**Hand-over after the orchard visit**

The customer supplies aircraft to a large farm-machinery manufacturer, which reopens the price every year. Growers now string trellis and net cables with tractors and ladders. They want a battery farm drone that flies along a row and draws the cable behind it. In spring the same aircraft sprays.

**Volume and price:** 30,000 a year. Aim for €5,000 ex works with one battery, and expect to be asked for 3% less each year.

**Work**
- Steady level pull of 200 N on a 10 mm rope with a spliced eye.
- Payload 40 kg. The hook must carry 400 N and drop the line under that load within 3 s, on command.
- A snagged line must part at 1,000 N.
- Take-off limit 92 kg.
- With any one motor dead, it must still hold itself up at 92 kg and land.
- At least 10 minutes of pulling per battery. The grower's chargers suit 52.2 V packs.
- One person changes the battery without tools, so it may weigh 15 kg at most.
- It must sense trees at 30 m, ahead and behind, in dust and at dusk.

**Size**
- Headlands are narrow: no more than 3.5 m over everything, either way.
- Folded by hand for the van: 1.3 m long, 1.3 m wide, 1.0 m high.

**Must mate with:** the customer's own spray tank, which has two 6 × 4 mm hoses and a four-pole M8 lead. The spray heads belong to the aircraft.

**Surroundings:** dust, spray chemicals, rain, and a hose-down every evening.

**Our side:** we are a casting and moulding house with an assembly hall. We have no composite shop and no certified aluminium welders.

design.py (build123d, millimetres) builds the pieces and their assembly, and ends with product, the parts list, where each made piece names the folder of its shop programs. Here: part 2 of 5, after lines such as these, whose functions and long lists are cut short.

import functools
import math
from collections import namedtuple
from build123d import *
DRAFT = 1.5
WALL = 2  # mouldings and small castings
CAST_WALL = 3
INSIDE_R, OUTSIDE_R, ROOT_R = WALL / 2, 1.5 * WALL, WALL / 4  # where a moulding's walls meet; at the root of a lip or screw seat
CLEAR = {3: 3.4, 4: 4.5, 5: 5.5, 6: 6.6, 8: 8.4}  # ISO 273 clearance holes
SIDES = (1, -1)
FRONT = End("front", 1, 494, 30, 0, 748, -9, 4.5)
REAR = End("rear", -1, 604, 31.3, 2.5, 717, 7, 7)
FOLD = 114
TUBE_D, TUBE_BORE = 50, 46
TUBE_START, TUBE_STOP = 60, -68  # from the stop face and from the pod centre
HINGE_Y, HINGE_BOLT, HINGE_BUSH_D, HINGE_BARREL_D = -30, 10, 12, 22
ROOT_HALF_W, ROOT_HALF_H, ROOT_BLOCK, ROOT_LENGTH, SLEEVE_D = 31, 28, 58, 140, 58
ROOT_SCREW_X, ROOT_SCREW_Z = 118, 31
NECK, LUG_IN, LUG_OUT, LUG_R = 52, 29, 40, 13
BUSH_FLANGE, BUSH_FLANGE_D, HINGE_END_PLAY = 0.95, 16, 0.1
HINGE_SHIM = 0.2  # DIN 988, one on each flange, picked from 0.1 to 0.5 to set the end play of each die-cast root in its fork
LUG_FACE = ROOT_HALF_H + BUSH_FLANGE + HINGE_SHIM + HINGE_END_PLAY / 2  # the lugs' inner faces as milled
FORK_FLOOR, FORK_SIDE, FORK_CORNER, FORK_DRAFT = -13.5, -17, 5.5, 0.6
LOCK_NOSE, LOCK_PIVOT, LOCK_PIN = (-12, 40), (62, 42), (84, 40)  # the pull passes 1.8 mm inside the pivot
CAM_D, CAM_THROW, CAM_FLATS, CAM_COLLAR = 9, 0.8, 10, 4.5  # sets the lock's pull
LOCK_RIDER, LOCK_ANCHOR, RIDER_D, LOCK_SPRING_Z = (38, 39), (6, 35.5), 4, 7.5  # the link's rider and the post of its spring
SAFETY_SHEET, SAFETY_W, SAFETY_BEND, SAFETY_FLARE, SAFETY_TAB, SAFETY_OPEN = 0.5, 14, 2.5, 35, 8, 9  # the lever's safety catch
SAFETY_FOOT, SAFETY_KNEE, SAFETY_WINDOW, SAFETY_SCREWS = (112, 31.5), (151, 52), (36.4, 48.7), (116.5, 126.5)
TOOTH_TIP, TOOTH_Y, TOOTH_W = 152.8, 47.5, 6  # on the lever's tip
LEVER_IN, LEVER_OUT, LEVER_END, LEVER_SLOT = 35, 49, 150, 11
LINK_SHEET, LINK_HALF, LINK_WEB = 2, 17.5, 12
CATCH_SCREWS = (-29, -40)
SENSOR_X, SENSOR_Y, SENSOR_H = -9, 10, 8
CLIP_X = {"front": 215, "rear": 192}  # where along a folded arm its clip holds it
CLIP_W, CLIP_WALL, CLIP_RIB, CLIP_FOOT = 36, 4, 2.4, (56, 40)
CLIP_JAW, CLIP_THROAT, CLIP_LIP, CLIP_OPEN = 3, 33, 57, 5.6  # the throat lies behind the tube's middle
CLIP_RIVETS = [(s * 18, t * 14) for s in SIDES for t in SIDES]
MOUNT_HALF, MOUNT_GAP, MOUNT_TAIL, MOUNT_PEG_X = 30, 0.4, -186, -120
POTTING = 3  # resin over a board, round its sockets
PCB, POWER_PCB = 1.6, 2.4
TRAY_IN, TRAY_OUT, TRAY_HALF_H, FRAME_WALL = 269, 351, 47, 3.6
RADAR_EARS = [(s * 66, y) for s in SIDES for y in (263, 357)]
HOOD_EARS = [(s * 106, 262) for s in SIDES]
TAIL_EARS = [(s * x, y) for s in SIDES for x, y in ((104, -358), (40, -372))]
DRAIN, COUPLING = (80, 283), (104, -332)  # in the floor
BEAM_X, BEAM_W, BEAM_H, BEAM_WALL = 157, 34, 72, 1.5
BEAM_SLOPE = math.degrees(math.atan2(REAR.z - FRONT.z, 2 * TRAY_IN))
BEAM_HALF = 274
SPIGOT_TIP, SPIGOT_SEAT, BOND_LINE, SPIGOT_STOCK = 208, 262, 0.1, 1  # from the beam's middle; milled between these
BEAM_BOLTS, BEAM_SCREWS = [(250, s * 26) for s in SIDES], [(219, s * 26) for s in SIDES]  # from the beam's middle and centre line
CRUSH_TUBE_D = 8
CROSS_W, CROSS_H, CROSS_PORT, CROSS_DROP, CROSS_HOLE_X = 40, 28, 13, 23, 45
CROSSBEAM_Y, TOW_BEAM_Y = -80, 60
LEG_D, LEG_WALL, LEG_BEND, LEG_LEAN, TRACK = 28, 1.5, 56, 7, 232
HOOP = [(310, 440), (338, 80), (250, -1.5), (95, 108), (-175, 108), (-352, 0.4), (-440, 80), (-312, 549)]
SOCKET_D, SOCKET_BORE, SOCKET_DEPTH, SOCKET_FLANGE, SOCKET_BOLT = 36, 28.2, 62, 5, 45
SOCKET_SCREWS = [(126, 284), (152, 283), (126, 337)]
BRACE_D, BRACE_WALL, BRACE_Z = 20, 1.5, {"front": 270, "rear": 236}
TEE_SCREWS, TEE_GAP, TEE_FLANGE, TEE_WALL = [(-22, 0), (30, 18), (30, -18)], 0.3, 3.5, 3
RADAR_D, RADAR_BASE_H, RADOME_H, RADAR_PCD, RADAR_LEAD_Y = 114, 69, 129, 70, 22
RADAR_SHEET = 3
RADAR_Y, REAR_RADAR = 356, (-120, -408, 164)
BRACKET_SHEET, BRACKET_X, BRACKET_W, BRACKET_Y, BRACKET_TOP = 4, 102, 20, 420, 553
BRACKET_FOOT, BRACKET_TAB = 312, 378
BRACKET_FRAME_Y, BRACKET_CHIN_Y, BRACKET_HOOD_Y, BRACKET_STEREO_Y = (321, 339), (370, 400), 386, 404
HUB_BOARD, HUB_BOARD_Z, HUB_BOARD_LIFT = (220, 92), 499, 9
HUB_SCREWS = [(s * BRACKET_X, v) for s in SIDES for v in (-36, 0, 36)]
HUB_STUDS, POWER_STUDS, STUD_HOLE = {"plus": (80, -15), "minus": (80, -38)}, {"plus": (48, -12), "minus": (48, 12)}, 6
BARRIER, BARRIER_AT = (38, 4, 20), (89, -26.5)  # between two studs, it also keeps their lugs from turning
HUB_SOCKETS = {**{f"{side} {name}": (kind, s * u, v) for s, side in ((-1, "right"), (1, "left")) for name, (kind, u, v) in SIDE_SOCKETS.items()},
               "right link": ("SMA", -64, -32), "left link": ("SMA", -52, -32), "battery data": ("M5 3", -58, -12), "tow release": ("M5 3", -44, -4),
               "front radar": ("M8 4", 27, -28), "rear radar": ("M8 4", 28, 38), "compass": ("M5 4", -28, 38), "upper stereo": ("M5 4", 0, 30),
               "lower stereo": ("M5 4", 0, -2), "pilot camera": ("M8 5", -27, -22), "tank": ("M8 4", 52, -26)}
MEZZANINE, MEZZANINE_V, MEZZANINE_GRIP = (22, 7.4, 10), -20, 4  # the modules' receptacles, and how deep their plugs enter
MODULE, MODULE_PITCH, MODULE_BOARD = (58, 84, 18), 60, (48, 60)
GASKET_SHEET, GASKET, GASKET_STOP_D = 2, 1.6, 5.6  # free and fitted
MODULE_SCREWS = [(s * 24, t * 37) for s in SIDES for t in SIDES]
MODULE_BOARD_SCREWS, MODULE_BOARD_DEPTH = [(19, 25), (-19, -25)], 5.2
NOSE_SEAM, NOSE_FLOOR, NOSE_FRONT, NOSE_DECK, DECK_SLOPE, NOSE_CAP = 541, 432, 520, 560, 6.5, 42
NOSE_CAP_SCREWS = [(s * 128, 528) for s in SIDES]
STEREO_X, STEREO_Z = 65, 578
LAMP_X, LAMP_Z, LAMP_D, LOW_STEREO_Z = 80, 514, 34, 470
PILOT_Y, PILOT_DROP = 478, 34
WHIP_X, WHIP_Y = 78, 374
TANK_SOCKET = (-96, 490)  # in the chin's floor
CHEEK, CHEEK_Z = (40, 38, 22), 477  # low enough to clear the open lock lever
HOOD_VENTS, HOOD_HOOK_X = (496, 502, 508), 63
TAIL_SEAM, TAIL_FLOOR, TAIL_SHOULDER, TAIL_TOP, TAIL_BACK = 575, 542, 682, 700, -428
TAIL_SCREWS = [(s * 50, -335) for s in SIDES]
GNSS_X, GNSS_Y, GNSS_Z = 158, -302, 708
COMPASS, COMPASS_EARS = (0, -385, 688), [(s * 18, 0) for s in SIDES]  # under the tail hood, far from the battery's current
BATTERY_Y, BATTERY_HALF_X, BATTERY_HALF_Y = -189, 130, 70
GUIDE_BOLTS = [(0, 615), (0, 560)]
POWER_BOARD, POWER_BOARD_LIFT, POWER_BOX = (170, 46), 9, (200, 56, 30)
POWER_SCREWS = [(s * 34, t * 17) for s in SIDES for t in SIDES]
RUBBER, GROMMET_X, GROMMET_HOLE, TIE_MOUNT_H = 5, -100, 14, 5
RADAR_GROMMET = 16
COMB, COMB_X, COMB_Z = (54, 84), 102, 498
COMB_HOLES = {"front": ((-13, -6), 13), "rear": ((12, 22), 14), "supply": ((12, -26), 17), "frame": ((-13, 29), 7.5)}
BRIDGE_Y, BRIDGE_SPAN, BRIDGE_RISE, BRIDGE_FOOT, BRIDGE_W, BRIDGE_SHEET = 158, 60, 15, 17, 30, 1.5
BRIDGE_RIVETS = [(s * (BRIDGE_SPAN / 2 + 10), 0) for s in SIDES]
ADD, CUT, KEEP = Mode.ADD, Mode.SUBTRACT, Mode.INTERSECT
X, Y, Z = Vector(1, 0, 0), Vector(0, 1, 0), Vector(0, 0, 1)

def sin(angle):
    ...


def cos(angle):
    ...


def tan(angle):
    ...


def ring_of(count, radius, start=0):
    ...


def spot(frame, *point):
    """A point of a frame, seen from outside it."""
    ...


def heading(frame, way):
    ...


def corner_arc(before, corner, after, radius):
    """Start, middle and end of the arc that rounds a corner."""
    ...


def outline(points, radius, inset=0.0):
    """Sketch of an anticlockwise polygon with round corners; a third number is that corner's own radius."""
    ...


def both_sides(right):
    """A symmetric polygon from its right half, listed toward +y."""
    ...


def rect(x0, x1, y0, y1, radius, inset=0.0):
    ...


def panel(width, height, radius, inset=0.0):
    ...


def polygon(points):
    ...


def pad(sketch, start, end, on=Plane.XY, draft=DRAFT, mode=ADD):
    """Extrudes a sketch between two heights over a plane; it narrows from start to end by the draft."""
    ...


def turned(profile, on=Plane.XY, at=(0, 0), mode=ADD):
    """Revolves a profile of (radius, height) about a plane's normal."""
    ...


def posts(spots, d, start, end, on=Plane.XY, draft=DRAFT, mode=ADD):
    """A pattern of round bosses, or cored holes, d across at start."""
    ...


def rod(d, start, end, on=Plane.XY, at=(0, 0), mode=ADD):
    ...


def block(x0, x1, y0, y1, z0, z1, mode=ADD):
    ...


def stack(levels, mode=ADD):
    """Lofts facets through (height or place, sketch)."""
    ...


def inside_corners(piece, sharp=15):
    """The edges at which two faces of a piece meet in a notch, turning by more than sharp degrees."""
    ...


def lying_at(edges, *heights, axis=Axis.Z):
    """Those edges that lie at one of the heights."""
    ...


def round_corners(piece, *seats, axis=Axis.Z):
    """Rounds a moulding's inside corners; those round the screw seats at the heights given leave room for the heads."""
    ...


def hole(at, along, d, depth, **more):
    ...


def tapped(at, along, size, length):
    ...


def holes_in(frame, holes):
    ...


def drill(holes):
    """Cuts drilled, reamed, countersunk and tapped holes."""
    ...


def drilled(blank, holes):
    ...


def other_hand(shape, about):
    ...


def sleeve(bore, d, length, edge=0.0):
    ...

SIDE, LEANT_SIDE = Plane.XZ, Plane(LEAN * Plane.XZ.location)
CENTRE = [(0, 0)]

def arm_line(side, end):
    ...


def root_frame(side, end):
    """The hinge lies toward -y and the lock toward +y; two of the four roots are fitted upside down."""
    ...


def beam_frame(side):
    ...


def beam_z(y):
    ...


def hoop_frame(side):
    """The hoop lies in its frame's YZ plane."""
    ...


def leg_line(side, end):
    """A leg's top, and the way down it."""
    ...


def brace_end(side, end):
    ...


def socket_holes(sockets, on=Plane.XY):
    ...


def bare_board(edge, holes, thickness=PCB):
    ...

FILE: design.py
def arm_tube(end):
    """In the pod frame. The root's screw holes are drilled for either side."""
    twist = end.pod_roll - end.hinge_roll
    with BuildPart() as tube:
        rod(TUBE_D, TUBE_START - end.length, TUBE_STOP, Plane.YZ)
        rod(TUBE_BORE, -end.length, 0, Plane.YZ, mode=CUT)
        rod(6, -TUBE_D, TUBE_D, SIDE, at=(MOUNT_PEG_X, 0), mode=CUT)
        for roll in {twist, -twist}:
            rod(5.2, -TUBE_D, TUBE_D, Plane.XY.rotated((roll, 0, 0)), at=(ROOT_SCREW_X - end.length, 0), mode=CUT)
    return tube.part


LEVER_NUT = 16  # the thicker cheek holds the lock screw's thread


def lever_plan(inset):
    x = LOCK_PIVOT[0]
    half = [(x - 7 - 4 * inset, 14), (x + 9, 14), (x + 14, 17.2), (x + 48, 17.2), (LEVER_END, 13)]
    return outline([*((u, -max(v, LEVER_NUT) if u < x + 10 and not inset else -v) for u, v in half), *reversed(half)], 3, inset)


def lever_tooth():
    pad(rect(LEVER_END - 2, TOOTH_TIP, -TOOTH_W / 2, TOOTH_W / 2, 0.8), -LEVER_IN, -TOOTH_Y, SIDE, draft=1)


@functools.cache
def lock_lever_casting():
    with BuildPart() as lever:
        pad(lever_plan(0), -LEVER_IN, -LEVER_OUT, SIDE, draft=1)
        chamfer(lever.edges().group_by(Axis.Y)[-1], 1)
        pad(lever_plan(4.3), -LEVER_IN, CAST_WALL - LEVER_OUT, SIDE, draft=1, mode=CUT)
        pad(rect(40, LOCK_PIVOT[0] + LEVER_SLOT, -9.6, 9.6, 1), -LEVER_IN, -LEVER_OUT - 1, SIDE, draft=1, mode=CUT)
        lever_tooth()
        pad(polygon([(LEVER_END, LEVER_IN - 0.2), (LEVER_END + 4, LEVER_IN - 0.2), (LEVER_END + 4, LEVER_IN + 8)]), -TOOTH_W, TOOTH_W, draft=0, mode=CUT)  # lead-in
    return lever.part


def lock_lever_holes():
    return [hole((*LOCK_PIVOT, 14), -Z, 5.1, 6), tapped((*LOCK_PIVOT, -LEVER_NUT), Z, 5, 8.2), hole((*LOCK_PIN, 17.2), -Z, 5.1, 36)]


def make_lock_lever():
    return drilled(lock_lever_casting(), lock_lever_holes())


LINK_LENGTH = math.dist(LOCK_NOSE, LOCK_PIN)
LINK_EYE, LINK_WEB_END = 6, 58
LINK_RIDER = (LOCK_RIDER[0] - LOCK_NOSE[0], LOCK_RIDER[1] - LOCK_NOSE[1])


def make_lock_link():
    """A channel along x from the cam's bolt, its web uppermost."""
    t, outer, top = LINK_SHEET, LINK_HALF + LINK_SHEET, LINK_WEB + LINK_SHEET
    with BuildPart() as link:
        pad(rect(-outer, outer, -20, top, 2 * t), -LINK_EYE, LINK_LENGTH + LINK_EYE, Plane.YZ, draft=0)
        pad(rect(-outer, outer, -30, top, 2 * t, t), -10, 110, Plane.YZ, draft=0, mode=CUT)
        pad(outline([(-LINK_EYE, -LINK_EYE, 5), (LINK_LENGTH + LINK_EYE, -LINK_EYE, 5), (LINK_LENGTH + LINK_EYE, LINK_EYE, 5),
                     (LINK_WEB_END, LINK_EYE, 1.5), (LINK_WEB_END, 20), (-LINK_EYE, 20)], 1), -30, 30, SIDE, draft=0, mode=KEEP)
        posts([(0, 0), (LINK_LENGTH, 0)], 5.2, -30, 30, SIDE, draft=0, mode=CUT)
        rod(RIDER_D + 0.1, -30, 30, SIDE, LINK_RIDER, CUT)
    return link.part


CAM_HALF = LINK_HALF - 0.02


def lock_cam_holes():
    return [hole((0, -CAM_THROW, CAM_HALF), -Z, 5.1, 2 * CAM_HALF + 2)]


def make_lock_cam():
    """Turned by its hexagon until the shut lever pulls about 1 kN, then clamped between the link's cheeks."""
    with BuildPart() as cam:
        rod(CAM_D, -CAM_HALF, CAM_HALF)
        with BuildSketch(Plane.XY.offset(CAM_HALF)):
            RegularPolygon(CAM_FLATS / 2, 6, major_radius=False)
        extrude(amount=-CAM_COLLAR)
        drill(lock_cam_holes())
    return cam.part


def make_lock_spring():
    """Draws the link onto its ramp, and an unlatched lever open."""
    length, eye, wire = math.dist(LOCK_ANCHOR, LOCK_RIDER), RIDER_D / 2, 0.6
    with BuildPart() as spring:
        turned([(3 - wire, eye + 0.1), (3, eye + 0.1), (3, length - eye - 0.1), (3 - wire, length - eye - 0.1)], Plane.YZ)
        for x, way in ((0, 1), (length, -1)):
            pad(rect(x - way * (eye + wire), x + way * 5.4, -eye - wire, eye + wire, 2.5), -wire / 2, wire / 2, draft=0)
            rod(2 * eye, -wire, wire, at=(x, 0), mode=CUT)
    return spring.part


def make_spring_post():
    """A grooved pin; the spring's eye lies under its head."""
    r, head = RIDER_D / 2, LOCK_SPRING_Z + 0.6
    with BuildPart() as post:
        turned([(0, -3), (r - 0.4, -3), (r, -2.4), (r, head), (r + 0.8, head), (r + 0.8, head + 0.8), (0, head + 0.8)])
        block(r, 5, -5, 5, head - 1, head + 2, mode=CUT)
    return post.part


def make_safety_catch():
    """A leaf whose window snaps over the shut lever's tooth; a thumb pushes its flared end outward to free the lever."""
    (start, floor), (x, knee), t, r = SAFETY_FOOT, SAFETY_KNEE, SAFETY_SHEET, SAFETY_BEND + SAFETY_SHEET / 2
    with BuildPart() as leaf:
        with BuildLine() as middle:
            foot = Line((start, floor + t / 2), (x - SAFETY_BEND, floor + t / 2))
            heel = JernArc(foot @ 1, X, r, 90)
            upright = Line(heel @ 1, (x + t / 2, knee))
            flare = JernArc(upright @ 1, Y, r, -SAFETY_FLARE)
            PolarLine(flare @ 1, SAFETY_TAB, 90 - SAFETY_FLARE)
        with BuildSketch(Plane(foot @ 0, x_dir=Y, z_dir=X)):
            Rectangle(t, SAFETY_W)
        sweep(path=middle.wire())
        pad(rect(*SAFETY_WINDOW, -TOOTH_W / 2 - 0.6, TOOTH_W / 2 + 0.6, 0.6), x - 1, x + 2, Plane.YZ, 0, CUT)
        posts([(u, 0) for u in SAFETY_SCREWS], 3.2, 1 - floor, -floor - 2, SIDE, 0, CUT)
    return leaf.part


# The hook's section, from the side of the frame's neck
CATCH = [(-46, 0), (-0.5, 0), (-0.5, 7), (-6.5, 15.8), (-9.5, 15.8), (-9.5, 15.2), (-7.6, 13.3), (-7.6, 5.5), (-9, 4), (-46, 4)]
CATCH_W = 24
CATCH_SEAT = Pos(0, ROOT_HALF_W, 0) * Rot(0, 0, -1)


def lock_catch_holes():
    return [hole((x, 4, 0), -Y, CLEAR[4], 5, countersink=9) for x in CATCH_SCREWS]


def make_lock_catch():
    with BuildPart() as catch:
        pad(polygon(CATCH), -CATCH_W / 2, CATCH_W / 2, draft=0)
        drill(lock_catch_holes())
    return catch.part


def make_hinge_bush():
    r = HINGE_BOLT / 2 + 0.025
    with BuildPart() as bush:
        turned([(r, -15), (HINGE_BUSH_D / 2 - 0.3, -15), (HINGE_BUSH_D / 2 + 0.015, -14), (HINGE_BUSH_D / 2 + 0.015, 0),
                (BUSH_FLANGE_D / 2, 0), (BUSH_FLANGE_D / 2, BUSH_FLANGE), (r, BUSH_FLANGE)])
    return bush.part


HINGE_SHANK, HINGE_LENGTH = 2 * LUG_OUT - 1, 2 * LUG_OUT + 13


def make_hinge_shim():
    return sleeve(HINGE_BOLT + 0.1, BUSH_FLANGE_D, HINGE_SHIM)


def make_hinge_bolt():
    """Plain through both lugs and bushes."""
    r = HINGE_BOLT / 2
    with BuildPart() as bolt:
        add(screw("ISO4762", HINGE_BOLT, HINGE_LENGTH))
        turned([(r - 0.01, 0), (r + 1, 0), (r + 1, -HINGE_SHANK), (r - 0.01, -HINGE_SHANK)], mode=CUT)
    return bolt.part


def make_sensor_grommet():
    with BuildPart() as grommet:
        turned([(3.8, 1.5), (5.8, 1.5), (5.8, 0), (5.1, 0), (5.1, -7.5), (5.6, -7.5), (4.8, -9), (3.8, -9)])
    return grommet.part


def make_arm_sensor():
    """Its head reaches over the cam's bolt, which stands there only while the cam is drawn into its hook."""
    with BuildPart() as sensor:
        pad(rect(-10, 4, -6, LOCK_NOSE[1] - SENSOR_Y + 6, 2), 0, SENSOR_H, draft=0)
        rod(CLEAR[3], 0, SENSOR_H, mode=CUT)
    return sensor.part


def folded_tube(side, end, fold=FOLD):
    """Where the folded arm's tube lies in its clip."""
    return root_frame(side, end) * Pos(0, HINGE_Y, 0) * Rot(0, 0, -fold) * Pos(CLIP_X[end.name], -HINGE_Y, 0)


def clip_place(side, end):
    """On the middle of the side beam's outer face: x outward, y toward the folded tube, z along it."""
    tube = beam_frame(side).inverse() * folded_tube(side, end)
    at, along = tube.position, heading(tube, X)
    foot = Vector(side * BEAM_W / 2, at.Y + at.Z * along.Z / along.Y, 0)
    return beam_frame(side) * Plane(foot, x_dir=side * X, z_dir=(side * X).cross(at - foot)).location


def clip_seat(end):
    """In the clip: on the folded tube's middle, facing the tube as it swings in."""
    at, before = ((clip_place(1, end).inverse() * folded_tube(1, end, fold)).position for fold in (FOLD, FOLD - 4))
    return Plane((at.X, at.Y, 0), x_dir=(before.X - at.X, before.Y - at.Y, 0), z_dir=Z)


def arm_clip(end):
    """Two jaws on a ribbed strut. They spread 4 mm each, and let the tube go at about 100 N."""
    tube = clip_place(1, end).inverse() * folded_tube(1, end)
    skew, r, half = abs(heading(tube, X).X) * CLIP_W / 2 + 0.2, TUBE_D / 2, CLIP_FOOT[0] / 2
    seat, sunk = clip_seat(end), CLIP_RIB + 0.2  # the strut's end ribs lie within the foot and the fork
    low, high = (spot(seat.location, sunk - CLIP_THROAT - CLIP_JAW, v) for v in (-18, 22))
    strut = [(CLIP_WALL - sunk, 1 - half), (low.X, low.Y), (high.X, high.Y), (high.X - 8, high.Y), (CLIP_WALL - sunk, half - 1)]
    fork = [(-CLIP_THROAT, -r, 5), (skew + r, -r), (skew + r, r), (-CLIP_THROAT, r, 5)]
    lip = (skew + r * cos(CLIP_LIP), r * sin(CLIP_LIP))
    mouth = [(0, -lip[1]), (lip[0] + 1, -lip[1]), (lip[0] + 31, -lip[1] - 21), (lip[0] + 31, lip[1] + 21), (lip[0] + 1, lip[1]), (0, lip[1])]
    with BuildPart() as clip:
        pad(outline(strut, 1), 0, 8, draft=1)
        pad(outline(strut, 3.7, CLIP_RIB), 8, CLIP_RIB / 2, draft=1, mode=CUT)
        round_corners(clip)
        pad(rect(0, CLIP_WALL, -half, half, 1), 0, CLIP_FOOT[1] / 2, draft=0.55)
        pad(outline(fork, r - 0.2, -CLIP_JAW), 0, CLIP_W / 2, seat, 0.55)
        pad(outline(fork, r - 0.2, -0.25), CLIP_W / 2, 0, seat, 0.55, CUT)
        pad(outline(mouth, 2, -0.2), CLIP_W / 2, 0, seat, 0.55, CUT)
        mirror(about=Plane.XY)
    return clip.part


def arm_clip_holes():
    return [hole((CLIP_WALL, *at), -X, 4.1, CLIP_WALL + 1) for at in CLIP_RIVETS]


def make_front_clip():
    return drilled(arm_clip(FRONT), arm_clip_holes())


def make_rear_clip():
    return drilled(arm_clip(REAR), arm_clip_holes())


# ---------------------------------------------------------------- frame

def tray_plan(end, inset=0.0):
    base = spot(arm_line(1, end), -NECK, 0, 0)
    right = [(base.X + (abs(base.Y) - y) * tan(end.sweep), end.way * y) for y in (TRAY_IN, TRAY_OUT)]
    return outline(both_sides(right[::end.way]), 7, inset)


def tray_room(end, mode=ADD):
    pad(tray_plan(end, FRAME_WALL), end.z + TRAY_HALF_H, end.z - TRAY_HALF_H + FRAME_WALL, draft=1, mode=mode)


def along_arm(sketch_at, x, start, end, draft, mode=ADD):
    """A drafted bar or cored pocket in the root frame, which has its nominal section at x."""
    pad(sketch_at(-abs(x - start) * tan(draft)), start, end, Plane.YZ, draft, mode)


def lug_plan(inset=0.0):
    return outline([(-70, -60), (-14, -60), (LUG_R, HINGE_Y - 6), (LUG_R, HINGE_Y + 6), (-14, 0), (-70, 0)], 12, inset)


@functools.cache
def neck():
    """Stop face and hinge fork as cast, in the root frame."""
    root = -NECK - 7
    with BuildPart() as piece:
        along_arm(lambda i: rect(HINGE_Y - LUG_R, FORK_SIDE - 0.5, -LUG_OUT - 0.3, LUG_OUT + 0.3, 3, i), LUG_R, root, LUG_R + 1, FORK_DRAFT)
        pad(lug_plan(), -50, 50, draft=0, mode=KEEP)
        along_arm(lambda i: rect(FORK_SIDE - 3, ROOT_HALF_W, 0.5 - LUG_IN, LUG_IN - 0.5, 3, i), 0, root, 0, 1)
        along_arm(lambda i: rect(-60, FORK_SIDE - 0.3, 0.3 - LUG_IN, LUG_IN - 0.3, FORK_CORNER, i), LUG_R, LUG_R + 1, FORK_FLOOR + 0.3, FORK_DRAFT, CUT)
        pad(rect(HINGE_Y - LUG_R + FRAME_WALL, FORK_SIDE - 1, 0.9 - LUG_IN, LUG_IN - 0.9, FORK_CORNER), FORK_FLOOR + 1, 1 - NECK, Plane.YZ, 0.8, CUT)
    return piece.part


def neck_passage(side, end, mode=ADD):
    """Both mouths are flared for the harness, which slides through as the arm folds."""
    face, bore = Plane(root_frame(side, end) * Plane.YZ.location), (-14.5, 26.5, -24.5, 24.5, 7)
    stack([(face.offset(x).location, rect(*bore, inset)) for x, inset in ((-NECK - 12, -7), (2 - NECK, 0.7), (-2.5, 0), (1, -1.7))], mode)


def spigot_plane(side, end):
    """Heights run along a side beam, from its middle toward that end."""
    return Plane(beam_frame(side) * Plane((0, 0, 0), x_dir=X, z_dir=end.way * Y).location)


SPIGOT = (BEAM_W - 2 * (BEAM_WALL + BOND_LINE), BEAM_H - 2 * (BEAM_WALL + BOND_LINE), 3)  # width, height, corner


def spigot_section(inset=0.0):
    return panel(*SPIGOT, inset)


def frame_ears(end):
    return RADAR_EARS + HOOD_EARS if end is FRONT else TAIL_EARS


def frame_floor_screws(end):
    """Tapped from below, by thread size."""
    small = [(s * BRACKET_X, y) for s in SIDES for y in BRACKET_FRAME_Y] if end is FRONT else TAIL_SCREWS
    return {5: [(s * x, end.way * y) for s in SIDES for x, y in SOCKET_SCREWS], 4: small}


def frame_cable_ways(end, mode):
    floor = end.z - TRAY_HALF_H
    posts([(s * DRAIN[0], end.way * DRAIN[1]) for s in SIDES], RADAR_GROMMET, floor + FRAME_WALL, floor, mode=mode)
    if end is REAR:
        posts([(s * COUPLING[0], COUPLING[1]) for s in SIDES], 10.8, floor + FRAME_WALL, floor, mode=mode)


def frame_windows(mode=ADD):
    """Cable ways to the nose and from the battery. Both walls run on above them, to carry the arms' moment across."""
    top, floor = FRONT.z + TRAY_HALF_H, FRONT.z - TRAY_HALF_H
    for side in SIDES:
        pad(rect(side * 79, side * 125, floor + 14, top - 9, 5), 12 - TRAY_OUT, -TRAY_OUT - 9, SIDE, 0, mode)
        pad(rect(side * 113, side * 137, floor + 15, floor + 44, 5), 9 - TRAY_IN, -TRAY_IN - 12, SIDE, 0, mode)


@functools.cache
def frame_casting(end):
    """A tray with a fork at each end, and two hollow spigots for the side beams."""
    top, floor = end.z + TRAY_HALF_H, end.z - TRAY_HALF_H
    w, h = BEAM_W - 2 * BEAM_WALL, BEAM_H - 2 * BEAM_WALL
    with BuildPart() as frame:
        pad(tray_plan(end), top, floor, draft=1)
        for side in SIDES:
            add(root_frame(side, end) * neck())
            rows = [(SPIGOT_TIP, 1), (SPIGOT_TIP + 4, -SPIGOT_STOCK), (SPIGOT_SEAT - 2, -SPIGOT_STOCK), (SPIGOT_SEAT, 0.1), (BEAM_HALF + 14, 0.1)]
            stack([(spigot_plane(side, end).offset(at).location, spigot_section(inset)) for at, inset in rows])
        block(-300, 300, -450, 450, floor, top, mode=KEEP)
        for x, y in frame_ears(end):
            inward = math.copysign(1, end.way * (TRAY_IN + TRAY_OUT) / 2 - y)
            pad(rect(x - 6, x + 6, y - 6 * inward, y + 30 * inward, 5), top, top - 6.5)
        tray_room(end, CUT)
        for size, spots in frame_floor_screws(end).items():
            posts(spots, 2 * size, floor + FRAME_WALL, floor + 8)
        for side in SIDES:
            neck_passage(side, end, CUT)
            pad(panel(w, h, 7, FRAME_WALL + 0.3), SPIGOT_TIP, BEAM_HALF + 14, spigot_plane(side, end), draft=0, mode=CUT)
            posts([(end.way * y, z) for y, z in BEAM_BOLTS + BEAM_SCREWS], 11, 3 - w / 2, w / 2 - 3, Plane(beam_frame(side) * Plane.YZ.location), 0)  # bear the screws' clamp
        frame_cable_ways(end, CUT)
        if end is FRONT:
            frame_windows(CUT)
    return frame.part


def sensor_seat(side, end):
    """On the upper face of the neck."""
    up = side * end.way
    return root_frame(side, end) * Pos(0, SENSOR_Y, 0) * Rot(0 if up > 0 else 180, 0, 0) * Pos(0, 0, LUG_IN - 0.5) * Rot(0, 1, 0) * Pos(SENSOR_X, 0, 0)


def frame_holes(end):
    holes = [tapped((*at, end.z + TRAY_HALF_H), -Z, 4, 8) for at in frame_ears(end)]
    holes += [tapped((*at, end.z - TRAY_HALF_H), Z, size, 9.5) for size, spots in frame_floor_screws(end).items() for at in spots]
    for side in SIDES:
        root = root_frame(side, end)
        holes += holes_in(root, [hole((0, HINGE_Y, LUG_OUT), -Z, HINGE_BOLT - 0.2, 2 * LUG_OUT + 2, ream=HINGE_BOLT + 0.02)])
        holes += holes_in(beam_frame(side), [hole((side * BEAM_W / 2, end.way * y, z), -side * X, CLEAR[5], BEAM_W) for y, z in BEAM_BOLTS])
        holes += holes_in(beam_frame(side), [tapped((side * SPIGOT[0] / 2, end.way * y, z), -side * X, 5, 13) for y, z in BEAM_SCREWS])
        holes += holes_in(root * CATCH_SEAT, [tapped((x, 0, 0), -Y, 4, 8) for x in CATCH_SCREWS])
        holes += holes_in(sensor_seat(side, end), [tapped((0, 0, 0), -Z, 3, 6), hole((3 - NECK - SENSOR_X, 0, 6), -X, 10, 12)])
    return holes


def spigot_stock():
    return Face(spigot_section(-2).outer_wire(), [spigot_section().outer_wire()])


def frame(end):
    with BuildPart() as piece:
        add(frame_casting(end))
        for side in SIDES:  # the spigots and both faces of each lug are milled
            pad(spigot_stock(), SPIGOT_TIP - 1, SPIGOT_SEAT, spigot_plane(side, end), 0, CUT)
            fork = Plane(root_frame(side, end) * Plane.YZ.location)
            pad(rect(-60, FORK_SIDE, -LUG_FACE, LUG_FACE, FORK_CORNER), FORK_FLOOR, 20, fork, 0, CUT)
            for up in SIDES:
                pad(rect(-55, -5, up * LUG_OUT, up * 45, 1), FORK_FLOOR, 20, fork, 0, CUT)
        drill(frame_holes(end))
    return piece.part


def make_front_frame():
    return frame(FRONT)


def make_rear_frame():
    return frame(REAR)


def cross_place(y):
    return Pos(0, y, beam_z(y) - CROSS_DROP)


def beam_bolts():
    """(y, z) of the bolts that pass through a side beam: into the frames, the crossbeams and the battery guide."""
    ends = [spot(beam_frame(1), 0, way * y, z) for way in SIDES for y, z in BEAM_BOLTS]
    cross = [spot(cross_place(y), 0, s * CROSS_PORT, 0) for y in (CROSSBEAM_Y, TOW_BEAM_Y) for s in SIDES]
    return [(p.Y, p.Z) for p in ends], [(p.Y, p.Z) for p in cross], [(BATTERY_Y + y, z) for y, z in GUIDE_BOLTS]


def beam_rivets():
    """(y, z) in a side beam's frame: the clips' on its outer wall, and the cable bridge's on the inner."""
    clips = [spot(beam_frame(1).inverse() * clip_place(1, end), 0, *at) for end in (FRONT, REAR) for at in CLIP_RIVETS]
    return [*((p.Y, p.Z) for p in clips), *((BRIDGE_Y + y, z) for y, z in BRIDGE_RIVETS)]


def side_beam_holes():
    """All go through both walls, so one beam serves both sides. Where no spigot backs the walls, a bolt runs in a crush tube."""
    ends, cross, guide = beam_bolts()
    sizes = [(ends, CLEAR[5]), (cross + guide, CRUSH_TUBE_D + 0.2)]
    bolts = holes_in(beam_frame(1).inverse(), [hole((BEAM_X + BEAM_W / 2, *at), -X, d, BEAM_W + 2) for spots, d in sizes for at in spots])
    sizes = [([(way * y, z) for way in SIDES for y, z in BEAM_SCREWS], CLEAR[5]), (beam_rivets(), 4.1)]
    return bolts + [hole((BEAM_W / 2, *at), -X, d, BEAM_W + 2) for spots, d in sizes for at in spots]


def make_side_beam():
    lean = 50 * tan(BEAM_SLOPE)
    with BuildPart() as beam:
        with BuildSketch(SIDE):
            RectangleRounded(BEAM_W, BEAM_H, 4)
            RectangleRounded(BEAM_W - 2 * BEAM_WALL, BEAM_H - 2 * BEAM_WALL, 4 - BEAM_WALL, mode=CUT)
        extrude(amount=BEAM_HALF + 20, both=True)
        pad(polygon([(lean - BEAM_HALF, -50), (lean + BEAM_HALF, -50), (BEAM_HALF - lean, 50), (-BEAM_HALF - lean, 50)]), -30, 30, Plane.YZ, 0, KEEP)
        drill(side_beam_holes())
    return beam.part


CROSS_HALF = BEAM_X - BEAM_W / 2


def crossbeam_section():
    """A box with a solid port at each side for the end screws."""
    x, z = CROSS_W / 2 - 2, CROSS_H / 2 - 2
    return panel(CROSS_W, CROSS_H, 3) - outline(both_sides([(x, -z, 1), (x, -4, 1), (CROSS_PORT - 4.5, -4, 3.5), (CROSS_PORT - 4.5, 4, 3.5), (x, 4, 1), (x, z, 1)]), 1)


def crossbeam_holes():
    return [*(tapped((s * CROSS_HALF, t * CROSS_PORT, 0), -s * X, 5, 13) for s in SIDES for t in SIDES),
            *(hole((s * CROSS_HOLE_X, 0, CROSS_H / 2), -Z, CRUSH_TUBE_D + 0.2, CROSS_H + 2) for s in SIDES)]


def make_crossbeam():
    with BuildPart() as beam:
        extrude(Plane.YZ * crossbeam_section(), CROSS_HALF, both=True)
        drill(crossbeam_holes())
    return beam.part


# ---------------------------------------------------------------- landing gear

def hoop_holes():
    holes = []
    for top, knee in (HOOP[:2], HOOP[:-3:-1]):
        down = (Vector(0, *knee) - Vector(0, *top)).normalized()
        holes.append(hole(Vector(0, *top) + down * SOCKET_BOLT - down.cross(X) * (LEG_D / 2), down.cross(X), CLEAR[5], LEG_D + 1))
    return holes


def make_landing_hoop():
    corners = [Vector(0, *p) for p in HOOP]
    bends = [corner_arc(*corners[k:k + 3], LEG_BEND) for k in range(len(corners) - 2)]
    ends = [corners[0], *(p for bend in bends for p in (bend[0], bend[2])), corners[-1]]
    with BuildPart() as hoop:
        with BuildLine() as line:
            for a, b in zip(ends[::2], ends[1::2]):
                Line(a, b)
            for bend in bends:
                ThreePointArc(*bend)
        with BuildSketch(Plane(corners[0], x_dir=X, z_dir=corners[1] - corners[0])):
            Circle(LEG_D / 2)
            Circle(LEG_D / 2 - LEG_WALL, mode=CUT)
        sweep(path=line.wire())
        drill(hoop_holes())
    return hoop.part


def socket_plane(side, end):
    """Heights run down the leg from its top; x points inboard."""
    top, down = leg_line(side, end)
    return Plane(top, x_dir=heading(hoop_frame(side), -side * X), z_dir=down)


@functools.cache
def leg_socket_casting(side, end):
    leg, floor = socket_plane(side, end), end.z - TRAY_HALF_H
    x, y = abs(leg.origin.X), abs(leg.origin.Y)
    flange = [(side * u, end.way * v) for u, v in ((117, 275), (160, 275), (x + 23, y - 17), (x + 23, y + 23), (140, 346), (117, 346))]
    with BuildPart() as socket:
        posts(CENTRE, SOCKET_D + 2 * (SOCKET_BOLT + 25) * tan(0.8), -25, SOCKET_DEPTH, leg, draft=0.8)
        stack([(leg.location * Pos(0, 0, -25), rect(0, x - 116, -2.6, 2.6, 1)), (leg.location * Pos(0, 0, 58), rect(0, 16, -1.2, 1.2, 1))])
        block(-300, 300, -400, 400, floor - 1, floor + 60, mode=CUT)
        pad(outline(flange[::side * end.way], 8), floor, floor - SOCKET_FLANGE, draft=18)
        turned([(0, -30), (13, -30), (12.3, 0), (LEG_D / 2 - 1, 0), (LEG_D / 2 - 0.3, SOCKET_DEPTH), (0, SOCKET_DEPTH)], leg, mode=CUT)
    return socket.part


def leg_socket_holes(side, end):
    return [*(hole((side * x, end.way * y, end.z - TRAY_HALF_H), -Z, CLEAR[5], SOCKET_FLANGE + 1) for x, y in SOCKET_SCREWS),
            *holes_in(socket_plane(side, end).location, [hole((0, SOCKET_D / 2, SOCKET_BOLT), -Y, CLEAR[5], SOCKET_D + 1)])]


def leg_socket(side, end):
    bore = holes_in(socket_plane(side, end).location, [hole((0, 0, SOCKET_DEPTH), -Z, SOCKET_BORE, SOCKET_DEPTH)])
    return drilled(leg_socket_casting(side, end), bore + leg_socket_holes(side, end))


def make_socket_right_front():
    return leg_socket(1, FRONT)


def make_socket_left_front():
    return leg_socket(-1, FRONT)


def make_socket_right_rear():
    return leg_socket(1, REAR)


def make_socket_left_rear():
    return leg_socket(-1, REAR)


def brace_half(end):
    return round(brace_end(1, end).X - 17)


HANGER_SLEEVE, HANGER_BOLT = 28, 17


def rear_brace_holes():
    return [hole((REAR_RADAR[0] - HANGER_BOLT, BRACE_D / 2, 0), -Y, CLEAR[5], BRACE_D + 1)]


def brace(end):
    with BuildPart() as tube:
        with BuildSketch(Plane.YZ):
            Circle(BRACE_D / 2)
            Circle(BRACE_D / 2 - BRACE_WALL, mode=CUT)
        extrude(amount=brace_half(end), both=True)
    return tube.part


def make_front_brace():
    return brace(FRONT)


def make_rear_brace():
    return drilled(brace(REAR), rear_brace_holes())


TEE_LEG = Plane(Rot(0, 0, 0.1 - LEG_LEAN) * SIDE.location)


def tee_bores(grow=0.0, mode=ADD):
    rod(LEG_D + grow, -90, 90, TEE_LEG, mode=mode)
    rod(BRACE_D + grow, 0, 90, Plane.YZ, mode=mode)


def tee_half(heads):
    """The half above z = 0; the brace runs along x."""
    leg, tube = LEG_D / 2, BRACE_D / 2
    with BuildPart() as flange:
        tee_bores(2 * TEE_WALL)
        block(-50, 50, -50, 50, -30, TEE_FLANGE)
        block(-45, 45, -45, 45, 0, 30, KEEP)
        round_corners(flange)
        pad(outline([(-27, -6), (-12, -20), (35, -23), (35, 23), (-12, 20), (-27, 6)], 4), TEE_GAP, 20, mode=KEEP)
    with BuildPart() as tee:
        turned([(0, -27), (leg - 1, -27), (leg + TEE_WALL, -24), (leg + TEE_WALL, 24), (leg - 1, 27), (0, 27)], TEE_LEG)
        turned([(0, 0), (tube + TEE_WALL, 0), (tube + TEE_WALL, 40), (tube - 1, 43), (0, 43)], Plane.YZ)
        block(-50, 50, -50, 50, -30, TEE_GAP, mode=CUT)
        add(flange.part)
        if not heads:
            posts(TEE_SCREWS, 7.4, TEE_FLANGE, 10)
            fillet(lying_at(inside_corners(tee), TEE_FLANGE), ROOT_R)
        tee_bores(mode=CUT)
        posts(TEE_SCREWS, 4.1 if heads else 2.9, 11, 0, draft=0.6, mode=CUT)
    return tee.part


def make_tee_cap():
    return tee_half(heads=True)


def make_tee_saddle():
    return other_hand(tee_half(heads=False), Plane.XY)


# ---------------------------------------------------------------- radars

RADAR_SCREWS = ring_of(4, RADAR_PCD / 2, 45)
RADAR_BOSS = 12
REAR_RADAR_PLACE = Plane(REAR_RADAR, x_dir=Y, z_dir=X).location


def make_radar_base():
    r, h = RADAR_D / 2, RADAR_BASE_H
    with BuildPart() as base:
        turned([(0, 0), (r - 4, 0), (r - 1.8, 2.5), (r, h), (r - WALL - 0.05, h), (r - WALL - 0.2, h + 5), (r - 3.2, h + 5), (r - 4.2, 4), (r - 6, 2), (0, 2)])
        posts(RADAR_SCREWS, 10, 2, RADAR_BOSS)
        posts(RADAR_SCREWS, CLEAR[4] + 0.7, RADAR_BOSS, 0, mode=CUT)
        posts([(0, RADAR_LEAD_Y)], 12, 2, 0, mode=CUT)
    return base.part


def make_radome():
    with BuildPart() as dome:
        posts(CENTRE, RADAR_D, 0, RADOME_H, draft=1.2)
        fillet(dome.edges().sort_by(Axis.Z)[-1], 8)
        offset(amount=-WALL, openings=dome.faces().sort_by(Axis.Z)[0])
    return dome.part

def make_radar_core():
    """Drive and electronics drum with the antenna array standing on it."""
    with BuildPart() as core:
        rod(94, RADAR_BOSS, 70)
        pad(panel(92, 26, 6), 70, 186, draft=0)
        rod(9, RADAR_BOSS, 4, at=(0, RADAR_LEAD_Y))
        posts(RADAR_SCREWS, 4, RADAR_BOSS, RADAR_BOSS + 8, draft=0, mode=CUT)
    return core.part


RADAR_PLATE = both_sides([(74, 256), (74, 366), (40, 394)])


def radar_plate_holes():
    return [*((CLEAR[4], at) for at in RADAR_EARS), *((CLEAR[4], (x, RADAR_Y + y)) for x, y in RADAR_SCREWS), (RADAR_GROMMET, (0, RADAR_Y + RADAR_LEAD_Y)),
            *((40, (s * 32, 290)) for s in SIDES)]


def make_radar_plate():
    with BuildPart() as plate:
        pad(outline(RADAR_PLATE, 6), 0, RADAR_SHEET, draft=0)
        for d, at in radar_plate_holes():
            rod(d, 0, RADAR_SHEET, at=at, mode=CUT)
    return plate.part


def make_radar_grommet():
    r = RADAR_GROMMET / 2
    with BuildPart() as grommet:
        turned([(6, -1.5), (r + 1.5, -1.5), (r + 1.5, 0), (r + 0.15, 0), (r + 0.15, 3), (6, 3)])
    return grommet.part


def hanger_eye():
    at = spot(REAR_RADAR_PLACE.inverse(), brace_end(1, REAR))
    return at.X, at.Y


@functools.cache
def radar_hanger_casting():
    x, y = hanger_eye()
    plan = [(-36, -36), (36, -36), (36, 36), (x + 16, y + 17), (x - 16, y + 17), (-36, 36)]
    with BuildPart() as hanger:
        pad(outline(plan, 11), 0, -10)
        pad(outline(plan, 11, CAST_WALL), -10, -CAST_WALL, draft=3, mode=CUT)
        posts([(x, y)], BRACE_D + 7 + 2 * HANGER_BOLT * tan(DRAFT), 0, -HANGER_SLEEVE)
        posts([(x, y)], BRACE_D + 1.05, 0, -HANGER_SLEEVE, draft=1, mode=CUT)
        posts(RADAR_SCREWS, CLEAR[4] + 0.3, -CAST_WALL, 0, draft=3, mode=CUT)
        posts([(0, RADAR_LEAD_Y)], RADAR_GROMMET, -CAST_WALL, 0, draft=3, mode=CUT)
    return hanger.part


def radar_hanger_holes():
    x, y = hanger_eye()
    return [hole((x + BRACE_D / 2 + 3.5, y, -HANGER_BOLT), -X, CLEAR[5], BRACE_D + 8)]


def make_radar_hanger():
    return drilled(radar_hanger_casting(), radar_hanger_holes())


# ---------------------------------------------------------------- nose and tail covers

def wells(spots, mouth, floor, inset, on=Plane.XY):
    """Sunk screw seats in a cover's skin; floor is the face that lies on the frame."""
    way = math.copysign(1, mouth - floor)
    posts(spots, 9 + 1.6 * inset + 2 * abs(mouth - floor) * tan(1), mouth, floor + way * (WALL - inset), on, draft=1, mode=CUT)


NOSE_SIDE = [(153, 480, 40), (144, NOSE_FRONT + 50)]
DECK = Pos(0, NOSE_FRONT, NOSE_DECK) * Rot(-DECK_SLOPE, 0, 0) * Pos(0, -NOSE_FRONT, 0)
HOOD_TABS = [(s * BRACKET_X, BRACKET_HOOD_Y) for s in SIDES]


def hood_brow(inset):
    """Over a lens of the upper stereo camera."""
    section = outline([(-16, -28, 5), (16, -28, 5), (14.5, 14.5), (-14.5, 14.5)], 14, inset)
    with BuildPart() as brow:
        stack([(Pos(0, y, 0) * Rot(90 + lean, 0, 0), section) for y, lean in ((410 + inset, -8), (459.2 - inset, 2))])
        fillet([edge for k in (0, -1) for edge in brow.faces().sort_by(Axis.Y)[k].edges()], OUTSIDE_R - inset)
    return brow.part


def hood_skin(inset):
    plan = both_sides([(162, 245), (192, 315, 30), (188, 410, 30), *NOSE_SIDE])
    with BuildPart() as skin:
        stack([(NOSE_SEAM - inset / 5, outline(plan, 20, inset)), (DECK * Pos(0, 0, -6 - inset / 2), outline(plan, 20, 5 + inset)),
               (DECK * Pos(0, 0, -inset), outline(plan, 20, 15 + inset / 2))])
        stack([(560 - inset, rect(-78, 78, 278, 456, 30, inset)), (589 - inset, rect(-66, 66, 290, 426, 44, inset))])  # radar plinth
        for s in SIDES:
            stack([(566 - inset, rect(s * 50, s * 170, 260, 384, 22, inset)), (610 - inset, rect(s * 76, s * 146, 266, 322, 14, inset))])  # shoulder
            add(Pos(s * STEREO_X, 0, STEREO_Z) * hood_brow(inset))
        wells(HOOD_EARS, 620, FRONT.z + TRAY_HALF_H, inset)
        wells(HOOD_TABS, 620, BRACKET_TOP, inset)
    return skin.part


def hood_openings():
    """The radar's hole, the arches toward the tank bay, and the vents at the front corners."""
    with BuildPart() as openings:
        posts([(0, RADAR_Y)], RADAR_D + 3, 560, 625, draft=0.6)
        for s in SIDES:
            pad(outline([(s * 66 - 34, 520), (s * 66 + 34, 520), (s * 66 + 18, 580), (s * 66 - 18, 580)], 14), -200, -262, SIDE, draft=0)
            for y in HOOD_VENTS:
                pad(rect(s * 135, s * 165, y - 1.6, y + 1.6, 1), NOSE_SEAM - 1, NOSE_SEAM + 9, draft=2)
    return openings.part


@functools.cache
def nose_hood_moulding():
    with BuildPart() as hood:
        add(hood_skin(0))
        add(hood_skin(WALL), mode=CUT)
        add(hood_openings(), mode=CUT)
        pad(rect(-220, 220, 200, NOSE_FRONT, 5), NOSE_SEAM, 630, draft=1, mode=KEEP)
        round_corners(hood, NOSE_SEAM + WALL, BRACKET_TOP + WALL)
        for s in SIDES:  # hooks under the cap's top edge
            hook = Pos(NOSE_FRONT, NOSE_DECK) * polygon([(-3, -1), (-2.8, -5.2), (5, -5.2), (4.8, -3.2), (-0.5, -3.2), (-0.7, -1)])
            pad(hook, s * HOOD_HOOK_X - 7, s * HOOD_HOOK_X + 7, Plane.YZ, draft=0)
        posts(HOOD_EARS + HOOD_TABS, CLEAR[4], NOSE_SEAM - 1, BRACKET_TOP + 4, draft=0, mode=CUT)
    return hood.part


def nose_hood_holes():
    return [hole((s * STEREO_X, 459.5, STEREO_Z), -Y, 15, 4) for s in SIDES]


def make_nose_hood():
    return drilled(nose_hood_moulding(), nose_hood_holes())


CHIN_KNEE, CHIN_SCREWS = 456, [(s * BRACKET_X, y) for s in SIDES for y in BRACKET_CHIN_Y]
BRACKET_BOTTOM = FRONT.z - TRAY_HALF_H - BRACKET_SHEET
PILOT_SCREWS = [(s * 18, PILOT_Y) for s in SIDES]
CAP_SEAT = NOSE_FRONT + 6
CHIN_CORNER, CHIN_TUCK = (182, 420), 4


def chin_skin(inset):
    plan = both_sides([(130, 310), (134, 377, 10), CHIN_CORNER, *NOSE_SIDE])
    with BuildPart() as skin:
        stack([(NOSE_SEAM + inset / 5, outline(plan, 22, inset)), (CHIN_KNEE + inset / 3, outline(plan, 22, CHIN_TUCK + inset)),
               (NOSE_FLOOR + inset, outline(plan, 22, 15 + inset / 2))])
        wells(CHIN_SCREWS, NOSE_FLOOR - 5, BRACKET_BOTTOM, inset)
    return skin.part


def make_nose_chin():
    with BuildPart() as tabs:
        for s in SIDES:
            pad(rect(s * 120, s * 160, NOSE_FRONT - 4, NOSE_FRONT + 4, 1.4), NOSE_FLOOR, NOSE_SEAM - 3, draft=0.55)
        add(chin_skin(WALL / 2), mode=KEEP)
    with BuildPart() as chin:
        add(chin_skin(0))
        add(chin_skin(WALL), mode=CUT)
        add(tabs.part)
        pad(rect(-220, 220, TRAY_OUT + 1, NOSE_FRONT, 5), NOSE_SEAM, NOSE_FLOOR - 1, draft=0.55, mode=KEEP)
        round_corners(chin, BRACKET_BOTTOM - WALL)
        posts(NOSE_CAP_SCREWS, 10, 1 - NOSE_FRONT, -CAP_SEAT, SIDE)
        fillet(inside_corners(chin), ROOT_R)
        posts(NOSE_CAP_SCREWS, 5, -CAP_SEAT, 7 - CAP_SEAT, SIDE, draft=0, mode=CUT)
        for spots, d in ((CHIN_SCREWS, CLEAR[4]), (PILOT_SCREWS, CLEAR[3]), ([(0, PILOT_Y), (WHIP_X, WHIP_Y), (-WHIP_X, WHIP_Y), TANK_SOCKET], 10.4)):
            posts(spots, d, NOSE_FLOOR - 1, BRACKET_BOTTOM + 1, draft=0, mode=CUT)
    return chin.part


def cheek_place(side):
    """On the flat of the chin's flank."""
    back, front = (Vector(side * x, y, CHEEK_Z) for x, y, *_ in (CHIN_CORNER, NOSE_SIDE[0]))
    along, slope = (front - back).normalized(), CHIN_TUCK / (NOSE_SEAM - CHIN_KNEE)
    out = along.cross(Z) * side
    return Plane(back + along * 37.5 - out * (slope * (NOSE_SEAM - CHEEK_Z)), x_dir=along, z_dir=out - Z * slope).location


def make_cheek_cover():
    with BuildPart() as cover:
        pad(panel(*CHEEK[:2], 10), 0, CHEEK[2], draft=6)
        fillet(cover.edges().group_by(Axis.Z)[-1], 5)
        offset(amount=-WALL, openings=cover.faces().sort_by(Axis.Z)[0])
    return cover.part


CAP_FACE = NOSE_FRONT + NOSE_CAP
LAMP_EAR, LOW_STEREO_EAR, CAP_BOSS = 24, 86, 11
CAP_BOSSES = [*((s * LAMP_X + t * LAMP_EAR, LAMP_Z) for s in SIDES for t in SIDES), *((s * LOW_STEREO_EAR, LOW_STEREO_Z) for s in SIDES)]


def cap_skin(inset):
    rim = both_sides([(134, NOSE_FLOOR, 14), (145, CHIN_KNEE, 30), (149.5, NOSE_DECK, 20)])
    face = both_sides([(116, NOSE_FLOOR + 18, 10), (124, CHIN_KNEE + 10, 20), (128, NOSE_DECK - 18, 14)])
    with BuildPart() as skin:
        stack([(SIDE.offset(inset / 5 - NOSE_FRONT).location, outline(rim, 14, inset)), (SIDE.offset(16 + inset / 3 - CAP_FACE).location, outline(rim, 14, 4 + inset)),
               (SIDE.offset(inset - CAP_FACE).location, outline(face, 10, inset / 2))])
        wells(NOSE_CAP_SCREWS, -CAP_FACE - 2, -CAP_SEAT, inset, SIDE)
    return skin.part


def make_nose_cap():
    with BuildPart() as cap:
        add(cap_skin(0))
        add(cap_skin(WALL), mode=CUT)
        posts(CAP_BOSSES, 6.4, WALL - CAP_FACE, CAP_BOSS - CAP_FACE, SIDE)
        round_corners(cap, CAP_SEAT + WALL, axis=Axis.Y)
        posts(CAP_BOSSES, 2.3, CAP_BOSS - CAP_FACE, 2 - CAP_FACE, SIDE, draft=0, mode=CUT)
        posts(NOSE_CAP_SCREWS, CLEAR[4], 1 - CAP_SEAT, -CAP_SEAT - 4, SIDE, draft=0, mode=CUT)
        posts([(s * LAMP_X, LAMP_Z) for s in SIDES], LAMP_D + 0.8, WALL - CAP_FACE, -CAP_FACE, SIDE, mode=CUT)
        posts([(s * STEREO_X, LOW_STEREO_Z) for s in SIDES], 16.8, WALL - CAP_FACE, -CAP_FACE, SIDE, mode=CUT)
    return cap.part


TAIL_PLAN = [(58, TAIL_BACK - 4, 10), (66, TAIL_BACK, 6), (96, TAIL_BACK, 18), (196, -330, 24)]


def tail_hood_skin(inset):
    plan = both_sides([*TAIL_PLAN, (196, -230)])
    crown = both_sides([(52, -400, 10), (62, -398, 6), (88, -397, 14), (150, -330, 24), (150, -236)])
    with BuildPart() as skin:
        stack([(TAIL_SEAM - inset / 5, outline(plan, 10, inset)), (TAIL_SHOULDER - 8 - inset / 4, outline(plan, 10, 3 + inset)),
               (TAIL_SHOULDER - inset * 0.7, outline(plan, 10, 7 + inset * 0.7)), (TAIL_TOP - inset, outline(crown, 10, inset / 4))])
        for s in SIDES:
            posts([(s * GNSS_X, GNSS_Y)], 58 - 2 * inset, 672 - inset, GNSS_Z - inset, draft=10)
        wells(TAIL_EARS, TAIL_TOP + 2, REAR.z + TRAY_HALF_H, inset)
    return skin.part


def battery_notch(mode=ADD):
    pad(rect(-260, 260, -273, -150, 5), 760, TAIL_SEAM, draft=0.6, mode=mode)


def arm_notches(mode=ADD):
    for s in SIDES:
        pad(rect(s * 126, s * 260, -480, -200, 5), TAIL_SEAM - 5, 656, draft=2, mode=mode)


def make_tail_hood():
    with BuildPart() as hood:
        add(tail_hood_skin(0))
        add(tail_hood_skin(WALL), mode=CUT)
        battery_notch(CUT)
        roof = Plane.XY.shift_origin((*COMPASS[:2], 0))
        posts(COMPASS_EARS, 6.4, TAIL_TOP - WALL, COMPASS[2], roof)
        round_corners(hood, REAR.z + TRAY_HALF_H + WALL)
        arm_notches(CUT)
        posts(TAIL_EARS, CLEAR[4], 645, 660, draft=0, mode=CUT)
        posts(COMPASS_EARS, 2.35, COMPASS[2], TAIL_TOP - WALL, roof, 0.6, CUT)
        posts([(s * GNSS_X, GNSS_Y) for s in SIDES], 10.4, GNSS_Z - 4, GNSS_Z + 1, draft=0, mode=CUT)
    return hood.part


def tail_chin_skin(inset):
    plan = both_sides([*TAIL_PLAN[:3], (134, -391, 14), (90, -346, 10), (88, -305, 14)])
    floor = both_sides([(54, -420, 10), (64, -418, 6), (92, -417, 10), (110, -392, 10), (76, -352, 10), (74, -318, 8)])
    with BuildPart() as skin:
        stack([(TAIL_SEAM + inset / 5, outline(plan, 10, inset)), (TAIL_SEAM - 14 + inset / 3, outline(plan, 10, 1 + inset)),
               (TAIL_FLOOR + inset, outline(floor, 10, inset / 2))])
        posts([(s * 88, -412) for s in SIDES], 22 - 2 * inset, TAIL_FLOOR + 16 + inset, TAIL_FLOOR - 6 + inset, draft=5)  # drain sumps
        wells(TAIL_SCREWS, TAIL_FLOOR - 2, REAR.z - TRAY_HALF_H, inset)
    return skin.part


def tail_chin_opening(mode=ADD):
    """The chin bears on the frame at its screw wells; its front lip stands clear."""
    floor = REAR.z - TRAY_HALF_H
    pad(rect(-200, 200, -TRAY_OUT - 1, -250, 5), TAIL_SEAM + 5, floor, draft=1, mode=mode)
    pad(rect(-190, 190, TAIL_SCREWS[0][1] + 9, -260, 5), floor + 1, floor - 0.5, mode=mode)


def make_tail_chin():
    with BuildPart() as chin:
        add(tail_chin_skin(0))
        add(tail_chin_skin(WALL), mode=CUT)
        round_corners(chin, REAR.z - TRAY_HALF_H - WALL)
        tail_chin_opening(CUT)
        posts(TAIL_SCREWS, CLEAR[4], TAIL_FLOOR, TAIL_SEAM, draft=0, mode=CUT)
        posts([(s * 88, -412) for s in SIDES], 5, TAIL_FLOOR - 7, TAIL_FLOOR, draft=0, mode=CUT)
    return chin.part


# ---------------------------------------------------------------- electronics

HUB = Plane((0, BRACKET_Y, HUB_BOARD_Z), x_dir=-X, z_dir=Y).location  # the distribution board's housing, seen from the front


def board_bracket_holes():
    depth = BRACKET_SHEET + 1.5
    return [*(hole((0, y, BRACKET_BOTTOM), Z, CLEAR[4], depth) for y in BRACKET_FRAME_Y), *(tapped((0, y, BRACKET_BOTTOM), Z, 4, depth) for y in BRACKET_CHIN_Y),
            *(tapped((0, y, BRACKET_TOP), -Z, 4, depth) for y in (BRACKET_HOOD_Y, BRACKET_STEREO_Y)),
            *(tapped((0, BRACKET_Y, HUB_BOARD_Z + v), -Y, 4, depth) for _, v in HUB_SCREWS[:3])]


def make_board_bracket():
    t = BRACKET_SHEET
    with BuildPart() as bracket:
        pad(rect(280, BRACKET_Y, BRACKET_BOTTOM, BRACKET_TOP, 4 + t), -BRACKET_W / 2, BRACKET_W / 2, Plane.YZ, draft=0)
        pad(rect(270, BRACKET_Y, BRACKET_BOTTOM, BRACKET_TOP, 4 + t, t), -BRACKET_W, BRACKET_W, Plane.YZ, draft=0, mode=CUT)
        block(-20, 20, 260, BRACKET_FOOT, 400, 600, mode=CUT)
        block(-20, 20, 260, BRACKET_TAB, 500, 600, mode=CUT)
        drill(board_bracket_holes())
    return bracket.part


def comb_place(side):
    """On the outside of the front tray's wall, over its notch."""
    wall = Pos(side * COMB_X, TRAY_OUT, FRONT.z + TRAY_HALF_H) * Rot(-1, 0, 0) * Pos(0, RUBBER / 2, COMB_Z - FRONT.z - TRAY_HALF_H)
    return wall * Rot(0, 0, 90 - 90 * side) * SIDE.location * Pos(0, 0, -RUBBER / 2)


def make_cable_comb():
    with BuildPart() as comb:
        pad(panel(*COMB, 3), 0, RUBBER, draft=0)
        for at, d in COMB_HOLES.values():
            rod(d, 0, RUBBER, at=at, mode=CUT)
    return comb.part


def make_tube_grommet():
    return sleeve(GROMMET_HOLE, TUBE_BORE + 0.4, RUBBER)


def make_tie_mount():
    with BuildPart() as mount:
        pad(panel(19, 19, 2), 0, 1.8, draft=0)
        pad(panel(10, 10, 1), 1.8, TIE_MOUNT_H, draft=0)
        block(-2.6, 2.6, -6, 6, 1.8, 3.6, mode=CUT)
    return mount.part


HUB_RIM, HUB_SIZE = HUB_BOARD_LIFT + POWER_PCB + POTTING + 0.5, [size + 2 * WALL + 1 for size in HUB_BOARD]


def make_board_housing():
    """The potted board closes its front, and the three modules its back."""
    with BuildPart() as housing:
        pad(panel(*HUB_SIZE, 4.5), HUB_RIM, 0)
        fillet(lying_at(housing.edges(), 0), OUTSIDE_R)
        pad(panel(*HUB_SIZE, 4.5, WALL), HUB_RIM, WALL, mode=CUT)
        posts(HUB_SCREWS, 9, WALL, HUB_BOARD_LIFT)
        posts(HUB_SCREWS, CLEAR[4] + 0.4, HUB_BOARD_LIFT, 0, draft=1, mode=CUT)
        for s in SIDES:  # ribs that back the board where plugs are pushed in
            pad(rect(s * 24, s * 38, -15, -13, 0.8), WALL, HUB_BOARD_LIFT)
        for x in (-MODULE_PITCH, 0, MODULE_PITCH):
            pad(Pos(x, MEZZANINE_V) * panel(*MEZZANINE[:2], 1, -2), WALL, 0, mode=CUT)
            spots = [(x + u, v) for u, v in MODULE_SCREWS]
            posts(spots, GASKET_STOP_D, 0, -GASKET)  # the module seats on these
            posts(spots, 6, WALL, HUB_BOARD_LIFT - 2.6)
            posts(spots, 2.35, -GASKET, 5.5, draft=0.6, mode=CUT)
        fillet(lying_at(inside_corners(housing), WALL), INSIDE_R)
    return housing.part


def make_stud_barrier():
    length, thick, height = BARRIER
    with BuildPart() as barrier:
        pad(rect(-length / 2, length / 2, 0, height, 2), -thick / 2, thick / 2, draft=0.6)
    return barrier.part


def make_hub_potting():
    with BuildPart() as resin:
        pad(panel(*HUB_SIZE, 4.5, WALL + 0.02), POTTING, 0)
        socket_holes(HUB_SOCKETS)
        posts(HUB_SCREWS, 9.5, 0, POTTING, draft=0, mode=CUT)
        for at in both_sides([BARRIER_AT]):
            pad(Pos(*at) * panel(*BARRIER[:2], 0.2, -0.2), 0, POTTING, draft=0, mode=CUT)
    return resin.part


def make_module_receptacle():
    """Its insert floats by 1 mm each way, and the funnel draws it onto the plug."""
    length, width, height = MEZZANINE
    with BuildPart() as receptacle:
        pad(panel(length, width, 0.6), 0, height, draft=0)
        stack([(z, panel(length, width, 0.6, inset)) for z, inset in ((height - MEZZANINE_GRIP - 0.5, 1.9), (height - 1.2, 1.9), (height, 0.7))], CUT)
    return receptacle.part


def make_module_plug():
    base = HUB_BOARD_LIFT + GASKET + MODULE_BOARD_DEPTH - MEZZANINE[2]
    with BuildPart() as plug:
        pad(panel(*MEZZANINE[:2], 0.6), 0, base - 0.5, draft=0)
        pad(panel(*MEZZANINE[:2], 0.6, 1.92), 0, base + MEZZANINE_GRIP, draft=0)
    return plug.part


@functools.cache
def module_case_casting():
    w, h, deep = MODULE
    with BuildPart() as case:
        pad(panel(w, h, 5), 0, deep)
        pad(panel(w, h, 5, WALL), 0, deep - WALL, mode=CUT)
        for x, y in MODULE_SCREWS:
            pad(rect(x - 3.8, x + 3.8, y - 3.8, y + 3.8, 2.5), deep - WALL, 0)
        posts(MODULE_BOARD_SCREWS, 7, deep - WALL, MODULE_BOARD_DEPTH + PCB)
        for k in range(-3, 4):
            pad(rect(7.5 * k - 1.2, 7.5 * k + 1.2, 10 - h / 2, h / 2 - 10, 0.9), deep, deep + 6, draft=3)
        posts(MODULE_SCREWS, 3.2, 0, deep, draft=0.8, mode=CUT)
    return case.part


def module_case_holes():
    return [*(hole((*at, 0), Z, CLEAR[3], MODULE[2] + 1) for at in MODULE_SCREWS), *(tapped((*at, MODULE_BOARD_DEPTH + PCB), Z, 3, 6) for at in MODULE_BOARD_SCREWS)]


def make_module_case():
    return drilled(module_case_casting(), module_case_holes())


def gasket_window():
    x, y = MODULE[0] / 2 - 3.5, MODULE[1] / 2 - 3.5
    return both_sides([(x - 7, -y), (x - 7, 7 - y), (x, 7 - y), (x, y - 7), (x - 7, y - 7), (x - 7, y)])


def make_module_gasket():
    """Cut from sheet and squeezed by a fifth."""
    with BuildPart() as gasket:
        pad(panel(*MODULE[:2], 5), 0, GASKET_SHEET, draft=0)
        pad(outline(gasket_window(), 2), 0, GASKET_SHEET, draft=0, mode=CUT)
        posts(MODULE_SCREWS, GASKET_STOP_D + 0.4, 0, GASKET_SHEET, draft=0, mode=CUT)
    return gasket.part


def module_board():
    return bare_board(panel(*MODULE_BOARD, 2), [([(-x, y) for x, y in MODULE_BOARD_SCREWS], 3.2)])


def make_avionics_board():
    return module_board()


def make_radio_board():
    return module_board()


def make_spray_board():
    return module_board()


def make_distribution_board():
    return bare_board(panel(*HUB_BOARD, 2), [(HUB_SCREWS, 4.3), (both_sides(HUB_STUDS.values()), STUD_HOLE)], POWER_PCB)


def make_power_board():
    return bare_board(panel(*POWER_BOARD, 2), [(POWER_SCREWS, 3.2), ([(x, 0) for x in SOCKET_BLADES], 5), (both_sides(POWER_STUDS.values()), STUD_HOLE)], POWER_PCB)
